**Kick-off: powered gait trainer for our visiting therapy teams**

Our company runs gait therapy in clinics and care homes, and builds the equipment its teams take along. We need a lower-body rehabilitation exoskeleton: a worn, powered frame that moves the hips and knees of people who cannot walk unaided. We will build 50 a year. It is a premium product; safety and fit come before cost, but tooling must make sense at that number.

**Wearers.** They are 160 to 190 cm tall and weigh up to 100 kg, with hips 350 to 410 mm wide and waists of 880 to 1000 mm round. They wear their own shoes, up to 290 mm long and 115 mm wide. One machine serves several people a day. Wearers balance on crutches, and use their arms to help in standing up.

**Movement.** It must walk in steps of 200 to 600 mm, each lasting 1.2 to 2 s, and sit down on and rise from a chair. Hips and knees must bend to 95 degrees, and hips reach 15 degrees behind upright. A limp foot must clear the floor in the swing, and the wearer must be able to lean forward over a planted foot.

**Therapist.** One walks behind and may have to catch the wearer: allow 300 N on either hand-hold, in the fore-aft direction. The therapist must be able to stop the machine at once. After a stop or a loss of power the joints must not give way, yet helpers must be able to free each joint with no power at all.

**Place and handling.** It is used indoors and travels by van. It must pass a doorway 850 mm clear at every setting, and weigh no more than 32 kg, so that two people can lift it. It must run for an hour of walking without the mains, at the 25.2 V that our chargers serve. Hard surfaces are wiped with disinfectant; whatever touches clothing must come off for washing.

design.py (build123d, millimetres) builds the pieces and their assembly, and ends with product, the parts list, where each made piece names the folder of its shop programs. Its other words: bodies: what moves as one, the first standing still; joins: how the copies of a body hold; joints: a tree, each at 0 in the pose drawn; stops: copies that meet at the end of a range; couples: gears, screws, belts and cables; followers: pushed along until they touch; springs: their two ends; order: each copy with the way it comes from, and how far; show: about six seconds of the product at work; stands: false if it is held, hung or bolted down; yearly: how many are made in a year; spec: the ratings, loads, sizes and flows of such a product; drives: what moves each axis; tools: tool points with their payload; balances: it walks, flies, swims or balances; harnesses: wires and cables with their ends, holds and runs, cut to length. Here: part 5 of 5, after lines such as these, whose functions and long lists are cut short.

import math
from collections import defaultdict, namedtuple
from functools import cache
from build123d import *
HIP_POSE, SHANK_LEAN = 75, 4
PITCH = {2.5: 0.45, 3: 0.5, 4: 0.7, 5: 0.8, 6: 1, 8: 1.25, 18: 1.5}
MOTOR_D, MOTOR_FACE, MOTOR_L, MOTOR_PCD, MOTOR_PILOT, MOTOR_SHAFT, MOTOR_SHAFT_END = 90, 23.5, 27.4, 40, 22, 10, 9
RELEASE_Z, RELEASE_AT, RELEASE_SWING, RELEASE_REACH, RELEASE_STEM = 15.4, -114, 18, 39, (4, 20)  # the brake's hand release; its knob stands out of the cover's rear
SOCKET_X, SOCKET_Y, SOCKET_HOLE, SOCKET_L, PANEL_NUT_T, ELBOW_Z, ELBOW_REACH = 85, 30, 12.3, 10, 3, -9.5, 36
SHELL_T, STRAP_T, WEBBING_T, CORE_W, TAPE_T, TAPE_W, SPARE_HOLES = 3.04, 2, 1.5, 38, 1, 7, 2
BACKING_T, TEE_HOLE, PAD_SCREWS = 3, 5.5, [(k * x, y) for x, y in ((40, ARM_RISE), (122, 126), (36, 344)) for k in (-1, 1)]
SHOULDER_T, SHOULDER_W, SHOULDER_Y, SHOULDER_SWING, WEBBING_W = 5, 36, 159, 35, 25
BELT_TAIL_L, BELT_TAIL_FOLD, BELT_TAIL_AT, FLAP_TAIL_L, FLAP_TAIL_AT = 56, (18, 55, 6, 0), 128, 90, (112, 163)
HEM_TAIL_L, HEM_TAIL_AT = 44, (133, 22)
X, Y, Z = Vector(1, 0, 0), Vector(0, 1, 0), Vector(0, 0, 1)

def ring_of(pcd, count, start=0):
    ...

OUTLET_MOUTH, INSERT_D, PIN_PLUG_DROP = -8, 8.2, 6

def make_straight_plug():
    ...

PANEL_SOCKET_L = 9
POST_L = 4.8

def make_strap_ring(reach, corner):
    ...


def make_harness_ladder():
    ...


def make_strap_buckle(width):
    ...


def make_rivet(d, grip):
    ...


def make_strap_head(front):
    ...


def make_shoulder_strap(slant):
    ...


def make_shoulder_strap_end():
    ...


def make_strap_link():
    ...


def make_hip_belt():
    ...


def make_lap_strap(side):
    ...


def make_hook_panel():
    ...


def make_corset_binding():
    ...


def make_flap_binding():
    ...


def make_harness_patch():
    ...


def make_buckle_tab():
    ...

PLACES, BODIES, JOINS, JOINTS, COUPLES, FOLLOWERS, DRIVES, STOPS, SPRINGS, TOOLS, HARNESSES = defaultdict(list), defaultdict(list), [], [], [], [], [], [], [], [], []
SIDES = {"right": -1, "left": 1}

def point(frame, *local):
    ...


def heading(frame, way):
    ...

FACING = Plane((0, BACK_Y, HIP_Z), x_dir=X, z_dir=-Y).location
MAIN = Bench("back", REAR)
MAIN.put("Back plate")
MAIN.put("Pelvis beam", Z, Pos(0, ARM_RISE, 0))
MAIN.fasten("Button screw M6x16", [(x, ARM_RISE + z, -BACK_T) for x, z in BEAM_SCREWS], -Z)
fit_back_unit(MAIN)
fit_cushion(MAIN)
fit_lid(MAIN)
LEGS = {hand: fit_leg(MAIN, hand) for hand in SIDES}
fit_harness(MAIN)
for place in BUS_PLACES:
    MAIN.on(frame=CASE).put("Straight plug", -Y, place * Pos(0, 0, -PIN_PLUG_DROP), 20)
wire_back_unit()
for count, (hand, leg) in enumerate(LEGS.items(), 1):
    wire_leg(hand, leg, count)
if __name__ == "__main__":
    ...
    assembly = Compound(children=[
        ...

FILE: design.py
        *[place * make_strap_ring(9, 2) for place in PLACES["Hem ring"]],  # Hem ring
        *[place * make_strap_ring(9, 2) for place in PLACES["Flap ring"]],  # Flap ring
        *[place * make_strap_head(1) for place in PLACES["Right strap head"]],  # Right strap head
        *[place * make_strap_head(-1) for place in PLACES["Left strap head"]],  # Left strap head
        *[place * make_shoulder_strap(SHOULDER_SWING) for place in PLACES["Right shoulder strap"]],  # Right shoulder strap
        *[place * make_shoulder_strap(0) for place in PLACES["Left shoulder strap"]],  # Left shoulder strap
        *[place * make_hip_belt() for place in PLACES["Hip belt"]],  # Hip belt
        *[place * make_lap_strap(-1) for place in PLACES["Right lap strap"]],  # Right lap strap
        *[place * make_lap_strap(1) for place in PLACES["Left lap strap"]],  # Left lap strap
        *[place * make_strap_buckle(CORE_W) for place in PLACES["Lap buckle"]],  # Lap buckle
        *[place * make_hook_panel() for place in PLACES["Hook panel"]],  # Hook panel
        *[place * make_corset_binding() for place in PLACES["Corset binding"]],  # Corset binding
        *[place * make_flap_binding() for place in PLACES["Flap binding"]],  # Flap binding
        *[place * make_strap_buckle(WEBBING_W) for place in PLACES["Strap buckle"]],  # Strap buckle
        *[place * make_buckle_tab() for place in PLACES["Buckle tab"]],  # Buckle tab
        *[place * make_shoulder_strap_end() for place in PLACES["Shoulder strap end"]],  # Shoulder strap end
        *[place * make_harness_patch() for place in PLACES["Harness patch"]],  # Harness patch
        *[place * make_harness_ladder() for place in PLACES["Harness ladder"]],  # Harness ladder
        *[place * make_rivet(4, 4) for place in PLACES["Rivet 4x4"]],  # Rivet 4x4
        *[place * make_strap_link() for place in PLACES["Strap link"]],  # Strap link
        *[place * make_straight_plug() for place in PLACES["Straight plug"]],  # Straight plug
    ])

ANODISED, GLOSS, CLOTH, HIDE, TAPE = "#2b2a2e anodised", "#141416 plastic", "#17171b fabric", "#38383a leather", "#1f1f21 fabric"
MADE = {
    ("aluminium 7075-T6", ANODISED): ["Chassis", "Right thigh sleeve", "Left thigh sleeve", "Right knee yoke", "Left knee yoke", "Shank block", "Right shank sleeve", "Left shank sleeve", "Ankle housing", "Stirrup",
                                      "Right pelvis arm", "Left pelvis arm", "Pelvis slide", "Back plate", "Thigh shell", "Calf shell", "Low shell"],
    ("aluminium 7075-T6", "#3c3c3e anodised"): ["Drum", "Thigh rod"],
    ("alloy steel 42CrMo4", "#77767a nickel"): ["Shank rod"],
    ("aluminium 6061-T6", ANODISED): ["Motor cup", "Thigh cuff lug", "Thigh cuff carrier", "Calf bracket", "Low cuff clamp", "Pelvis beam", "Handle post", "Depth spacer", "Tilt wedge"],
    ("aluminium 5052-H32", "#39393b paint"): ["Pack clamp"],
    ("alloy steel 42CrMo4", "blackened steel"): ["Hub", "Input shaft", "Ankle plunger", "Stop screw"],
    ("stainless steel 420", "ground steel"): ["Ankle pin"],  # bare in dry-running bushes
    ("structural steel S355", "blackened steel"): ["Right hip stop ring", "Left hip stop ring", "Right knee stop ring", "Left knee stop ring"],
    ("stainless steel 304", "stainless steel"): ["Guard strip", "Nose plate"],
    ("alloy steel 42CrMo4", "#1c1c1e paint"): ["Right sole plate", "Left sole plate"],  # bent soft, then hardened to a spring temper
    ("spring steel", "blackened steel"): ["Right heel spring", "Right toe spring", "Left heel spring", "Left toe spring"],
    ("PA12", GLOSS): ["Right cover", "Left cover", "Dome", "Back case", "Back lid"],
    ("fabric", "#34343c fabric"): ["Instep strap"],
    ("rubber", "#26282b rubber"): ["Tread", "Insole", "Toe cap"],
    ("foam", "#2c2d2e leather"): ["Thigh pad", "Calf pad", "Low pad", "Instep pad", "Back pad"],  # laminated with imitation leather
    ("fabric", CLOTH): ["Corset", "Loop panel", "Loop patch", "Right shoulder strap", "Left shoulder strap", "Shoulder strap end"],  # spacer fabric with a loop face
    ("leather", HIDE): ["Thigh strap", "Calf strap", "Low strap", "Instep cover", "Back cover", "Flap facing", "Harness patch"],
    ("plywood", "plywood"): ["Pad backing"],
    ("leather", "#1f1f21 leather"): ["Piping"],
    ("fabric", "#666b72 fabric"): ["Chest wing"],
    ("fabric", TAPE): ["Thigh binding", "Calf binding", "Low binding", "Instep binding", "Chest binding", "Quilting", "Upper band", "Lower band", "Corset binding", "Flap binding", "Hip belt", "Right strap head", "Left strap head", "Carry loop", "Buckle tab", "Strap link", "Hook tape",
                       "Thigh core", "Calf core", "Low core", "Right lap strap", "Left lap strap", "Hook panel"],
    ("foam", "black rubber"): ["Pack pad"],
    ("FR4", "green plastic"): ["Driver board", "Power board", "Control board"],
}


def bought(name, material, finish, grams, *threads, **more):
    return {"bought": name, "material": material, "finish": finish, "grams": grams, **({"threads": list(threads)} if threads else {}), **more}


def thread(male, d, pitch, start, end, at=(0, 0)):
    return {"male": male, "d": d, "pitch": pitch, "from": [*at, start], "to": [*at, end]}


MOTOR = "flat brushless motor EC 90, 24 V 360 W, 0.95 N m, 2900 rpm, keyed shaft, Hall sensors and thermistor"
REDUCER = "strain wave reducer, short cup component set 25 with Oldham hub, 100 to 1, 47 N m"
ROLLER = "crossed roller bearing 50 x 80 x 13, split outer ring, sealed on both sides, 20.9 kN"
BRAKE = "slim spring-applied brake 1 N m, 24 V 6 W, 56 x 12.5, with latching hand release"
ENCODER = "absolute magnetic encoder ring 80 and reader, 5 V, SSI, 17 bit"
BUCKLE = "ratchet buckle for 20 mm ladder straps"
BOUGHT = {
    "Motor stator": bought(MOTOR, "aluminium", "aluminium", 390, *(thread(False, 5, 0.8, MOTOR_FACE, MOTOR_FACE + 6.5, p) for p in ring_of(MOTOR_PCD, 3))),
    "Motor rotor": bought(MOTOR, "steel", "bright steel", 250),
    "Circular spline": bought(REDUCER, "cast iron", "grey steel", 140),
    "Flexspline": bought(REDUCER, "alloy steel", "bright steel", 55),
    "Wave generator": bought(REDUCER, "bearing steel", "bright steel", 120),
    "Roller outer ring": bought(ROLLER, "bearing steel", "ground steel", 156.8),
    "Roller inner ring": bought(ROLLER, "bearing steel", "ground steel", 113.2),
    "Shaft seal": bought("rotary shaft seal 12 x 22 x 7, type A, nbr", "rubber", "black rubber", 4.1),
    "Brake magnet": bought(BRAKE, "steel", "zinc steel", 150),
    "Brake disc": bought(BRAKE, "phenolic laminate", "brown plastic", 4),
    "Brake release": bought(BRAKE, "steel", "zinc steel", 6, {"male": False, "d": 3, "pitch": PITCH[3], "from": [RELEASE_REACH, 0, 0], "to": [RELEASE_REACH - 7, 0, 0]}),
    "Release knob": bought("handle pin 4 x 20 with M3 x 5 stud and red knob 10", "stainless steel", "red plastic", 3, thread(True, 3, PITCH[3], 0, -5)),
    "Encoder ring": bought(ENCODER, "stainless steel", "blackened steel", 12),
    "Encoder reader": bought(ENCODER, "FR4", "green plastic", 4),
    "Key": bought("parallel key DIN 6885 A 4 x 4 x 10", "steel C45", "bright steel", 1.1),
    "Motor key": bought("parallel key DIN 6885 A 3 x 3 x 8", "steel C45", "bright steel", 0.5),
    "Bus socket": bought("M12 power panel inlet, male, 5 pins, 63 V 16 A, with leads", "brass", "nickel", 12, thread(True, 12, 1, 0, SOCKET_L), thread(True, 12, 1, -2, -8)),
    "Bus outlet": bought("M12 power panel socket, female, 5 sleeve contacts, 63 V 16 A, with leads", "brass", "nickel", 13, thread(True, 12, 1, 0, SOCKET_L), thread(False, 12, 1, -1.5, OUTLET_MOUTH)),
    "Bus terminator": bought("chip resistor 1206, 120 ohm 1%, 0.25 W", "alumina", "black plastic", 0.01),
    "Elbow plug": bought("M12 power plug, angled, female, 5 sleeve contacts, 63 V 16 A", "PBT", "#2a2c2e plastic", 18, thread(False, 12, 1, -2, -8.5)),
    "Elbow pin plug": bought("M12 power plug, angled, male, 5 pins, 63 V 16 A", "PBT", "#2a2c2e plastic", 18, thread(True, 12, 1, -2, PIN_PLUG_DROP - 2)),
    "Straight plug": bought("M12 power plug, straight, male, 5 pins, 63 V 16 A", "PBT", "#2a2c2e plastic", 16, thread(True, 12, 1, -2, PIN_PLUG_DROP - 2)),
    "Blanking plug": bought("blanking plug M12 x 1", "PA6", "black plastic", 1, thread(True, 12, 1, 0, SOCKET_L)),
    "Panel socket": bought("round socket 12 mm with square flange, 4 sleeve contacts", "zinc", "blackened steel", 9),
    "Socket screw": bought("thread-forming screw for plastics 2.5 x 6, pan head", "stainless steel", "stainless steel", 0.3, thread(True, 2.5, -1.1, 0, -6)),
    "Charge socket": bought("round panel socket 12 mm, 2 pins, 5 A", "zinc", "blackened steel", 7, thread(True, 12, 1, 0, -PANEL_SOCKET_L)),
    "Panel nut": bought("panel nut M12 x 1", "brass", "nickel", 2, thread(False, 12, 1, 0, -3)),
    "Battery": bought("lithium-ion pack 7S2P, 25.2 V 5.7 Ah, 30 A, with protection board and thermistor", "lithium-ion cells", "#2858a8 plastic", 720),
    "Stop button": bought("compact emergency stop button 22 mm, 40 mm head, 2 NC, 24 V 3 A", "PA6", "red plastic", 40, thread(True, 22, 1.5, 0, -13)),
    "Stop button nut": bought("fixing ring M22 x 1.5", "PA6", "grey plastic", 4, thread(False, 22, 1.5, 0, 6)),
    "Sole sensor": bought("pressure insole film, four cells", "PET", "black plastic", 18),
    "Main switch": {"bought": "SWITCH rocker"},
    "Buckle": bought(BUCKLE, "aluminium", "#1b1c1e plastic", 34),
    "Cap rivet": bought("double-cap tubular rivet 4 x 5, caps 9", "brass", "nickel", 0.6, set=True),
    "Buckle rivet": bought("semi-tubular rivet 4 x 6, flat head 15", "stainless steel", "stainless steel", 1.8, set=True),
    "Screw post": bought("screw post M4, barrel 5 x 4.8, head 9", "stainless steel", "stainless steel", 0.8, thread(False, 4, 0.7, -POST_L, 1)),
    "Buckle pins": bought(BUCKLE, "stainless steel", "stainless steel", 6),
    **{f"{name} ladder": bought(f"ladder strap 20 mm wide, cut to length for the {name.lower()} strap", "TPU", "#2a2b2e plastic", 7) for name in ("Thigh", "Calf", "Low", "Instep", "Harness")},
    "Strap buckle": bought("side-release buckle with adjuster for 25 mm webbing", "acetal (POM)", "#2a2b2e plastic", 9),
    "Lap buckle": bought("side-release buckle with adjuster for 38 mm webbing, 1500 N", "acetal (POM)", "#2a2b2e plastic", 18),
    **{f"{name} {part}": bought(f"sew-on webbing tab 25 x {length} with D-ring", *stuff) for name, length in (("Belt", BELT_TAIL_L), ("Flap", FLAP_TAIL_L), ("Hem", HEM_TAIL_L))
       for part, *stuff in (("tail", "fabric", TAPE, 3), ("ring", "stainless steel", "stainless steel", 7))},
    "Grip": bought("ribbed hand grip 22 x 95", "rubber", "#2c2d2e rubber", 32),
    "Cuff knob": bought("thumb screw M6 x 30 with nylon locking patch, round knob 17", "steel", GLOSS, 12, thread(True, 6, 1, 0, -30)),
    "Ankle bush": bought("flanged composite bush 10 x 12 x 7, flange 18", "mild steel strip with sintered bronze and PTFE lining", "tin-plated steel", 2.9),
    "Cable clip": bought("nylon P-clip 7 mm, 10 wide, M4, black", "PA6", "black plastic", 0.7, flexible=True),
    "Sole clip": bought("stainless P-clip 3 mm, band 10 x 0.8, M4", "stainless steel", "blackened steel", 1.9),
    "Spacer": bought("aluminium spacer 6 x 3.2 x 4", "aluminium", "aluminium", 0.2),
    "Large washer M4": bought("large washer 4.3 x 15 x 1", "steel", "zinc steel", 1.3),
    "Stop pin": bought("cylindrical bearing roller 8 x 12, DIN 5402", "hardened steel, 60 HRC", "ground steel", 4.7),
    "Lock screw": bought("set screw M5 x 12 with brass tip", "steel", "blackened steel", 1.4, thread(True, 5, PITCH[5], 0, -12)),
    "Pivot sleeve": bought("hollow dowel 10 x 8.2 x 60", "steel", "ground steel", 12),
    "Tee nut": bought("tee nut M4 x 8, four prongs, steel", "mild steel", "zinc steel", 2, thread(False, 4, 0.7, -6.9, 1.1)),
    "Washer M4": {"bought": "ISO7089 M4"},
    "Washer M8": {"bought": "ISO7089 M8"},
    "Bright screw M6x30": {"bought": "ISO10642 M6x30", "finish": "zinc steel"},
    "Bright screw M3x8": {"bought": "ISO10642 M3x8", "finish": "stainless steel"},
    **{f"Domed screw {size}": {"bought": f"ISO7380 {size}", "finish": "stainless steel"} for size in ("M4x6", "M4x8")},
    **{f"Rivet {size}": {"bought": f"RIVET {size}", "finish": "stainless steel"} for size in ("4x5", "4x4")},
}
STANDARDS = {"Cap screw": "ISO4762", "Button screw": "ISO7380", "Sunk screw": "ISO10642", "Set screw": "ISO4026", "Dowel": "ISO2338", "Insert": "INSERT"}
STANDARD_PARTS = {name: {"bought": f"{STANDARDS[kind]} {size}", **({"finish": "blackened steel"} if "screw" in kind else {})} for name in PLACES for kind, _, size in [name.rpartition(" ")] if kind in STANDARDS}


GAIT = [(26, 4, 0), (4, 10, 5), (-14, 16, -8), (20, 62, -2)]  # hip, knee and ankle at heel strike, mid-stance, toe-off and mid-swing


def stance(right, left, seconds):
    moves = {}
    for hand, (hip, knee, ankle) in zip(SIDES, (right, left)):
        lean = -SIDES[hand] * SHANK_LEAN
        moves |= {f"{hand} hip": hip - HIP_POSE, f"{hand} knee": knee - HIP_POSE - lean, f"{hand} ankle": ankle - lean}
    return {"move": moves, "seconds": seconds}

product = {
    "name": "Lower-body rehabilitation exoskeleton",
    "yearly": 50,
    "pieces": {**{name: {"folder": name.lower().replace(" ", "_"), "material": material, "finish": finish} for (material, finish), names in MADE.items() for name in names}, **BOUGHT, **STANDARD_PARTS},
    "bodies": dict(BODIES),
    "joins": JOINS,
    "joints": sorted(JOINTS, key=lambda j: "range" not in j),
    "stops": STOPS,
    "couples": COUPLES,
    "followers": FOLLOWERS,
    "springs": SPRINGS,
    "drives": DRIVES,
    "tools": TOOLS,
    "harnesses": HARNESSES,
    "order": MAIN.steps,
    "show": [stance((0, 2, 0), (0, 2, 0), 1.5), *(stance(GAIT[(k + 3) % 4], GAIT[(k + 1) % 4], 0.6) for k in range(8)), stance((HIP_POSE, HIP_POSE, 0), (HIP_POSE, HIP_POSE, 0), 1.5)],
    "balances": True,
    "stands": False,
    "spec": {"grams": 24000, "volts": 25.2,
             "loads": [{"on": "Handle post-1", "newtons": 300, "way": [0, 1, 0]},  # the therapist catches the wearer
                       {"on": "Back plate-1", "newtons": 320, "way": [0, -1, 0], "at": point(FACING, 0, PAD_SCREWS[-1][1], 0)},  # both hips at their rated torque
                       {"on": "Thigh shell-1", "newtons": 270, "way": heading(LEGS["right"].hip.frame, -Y)}]},
}
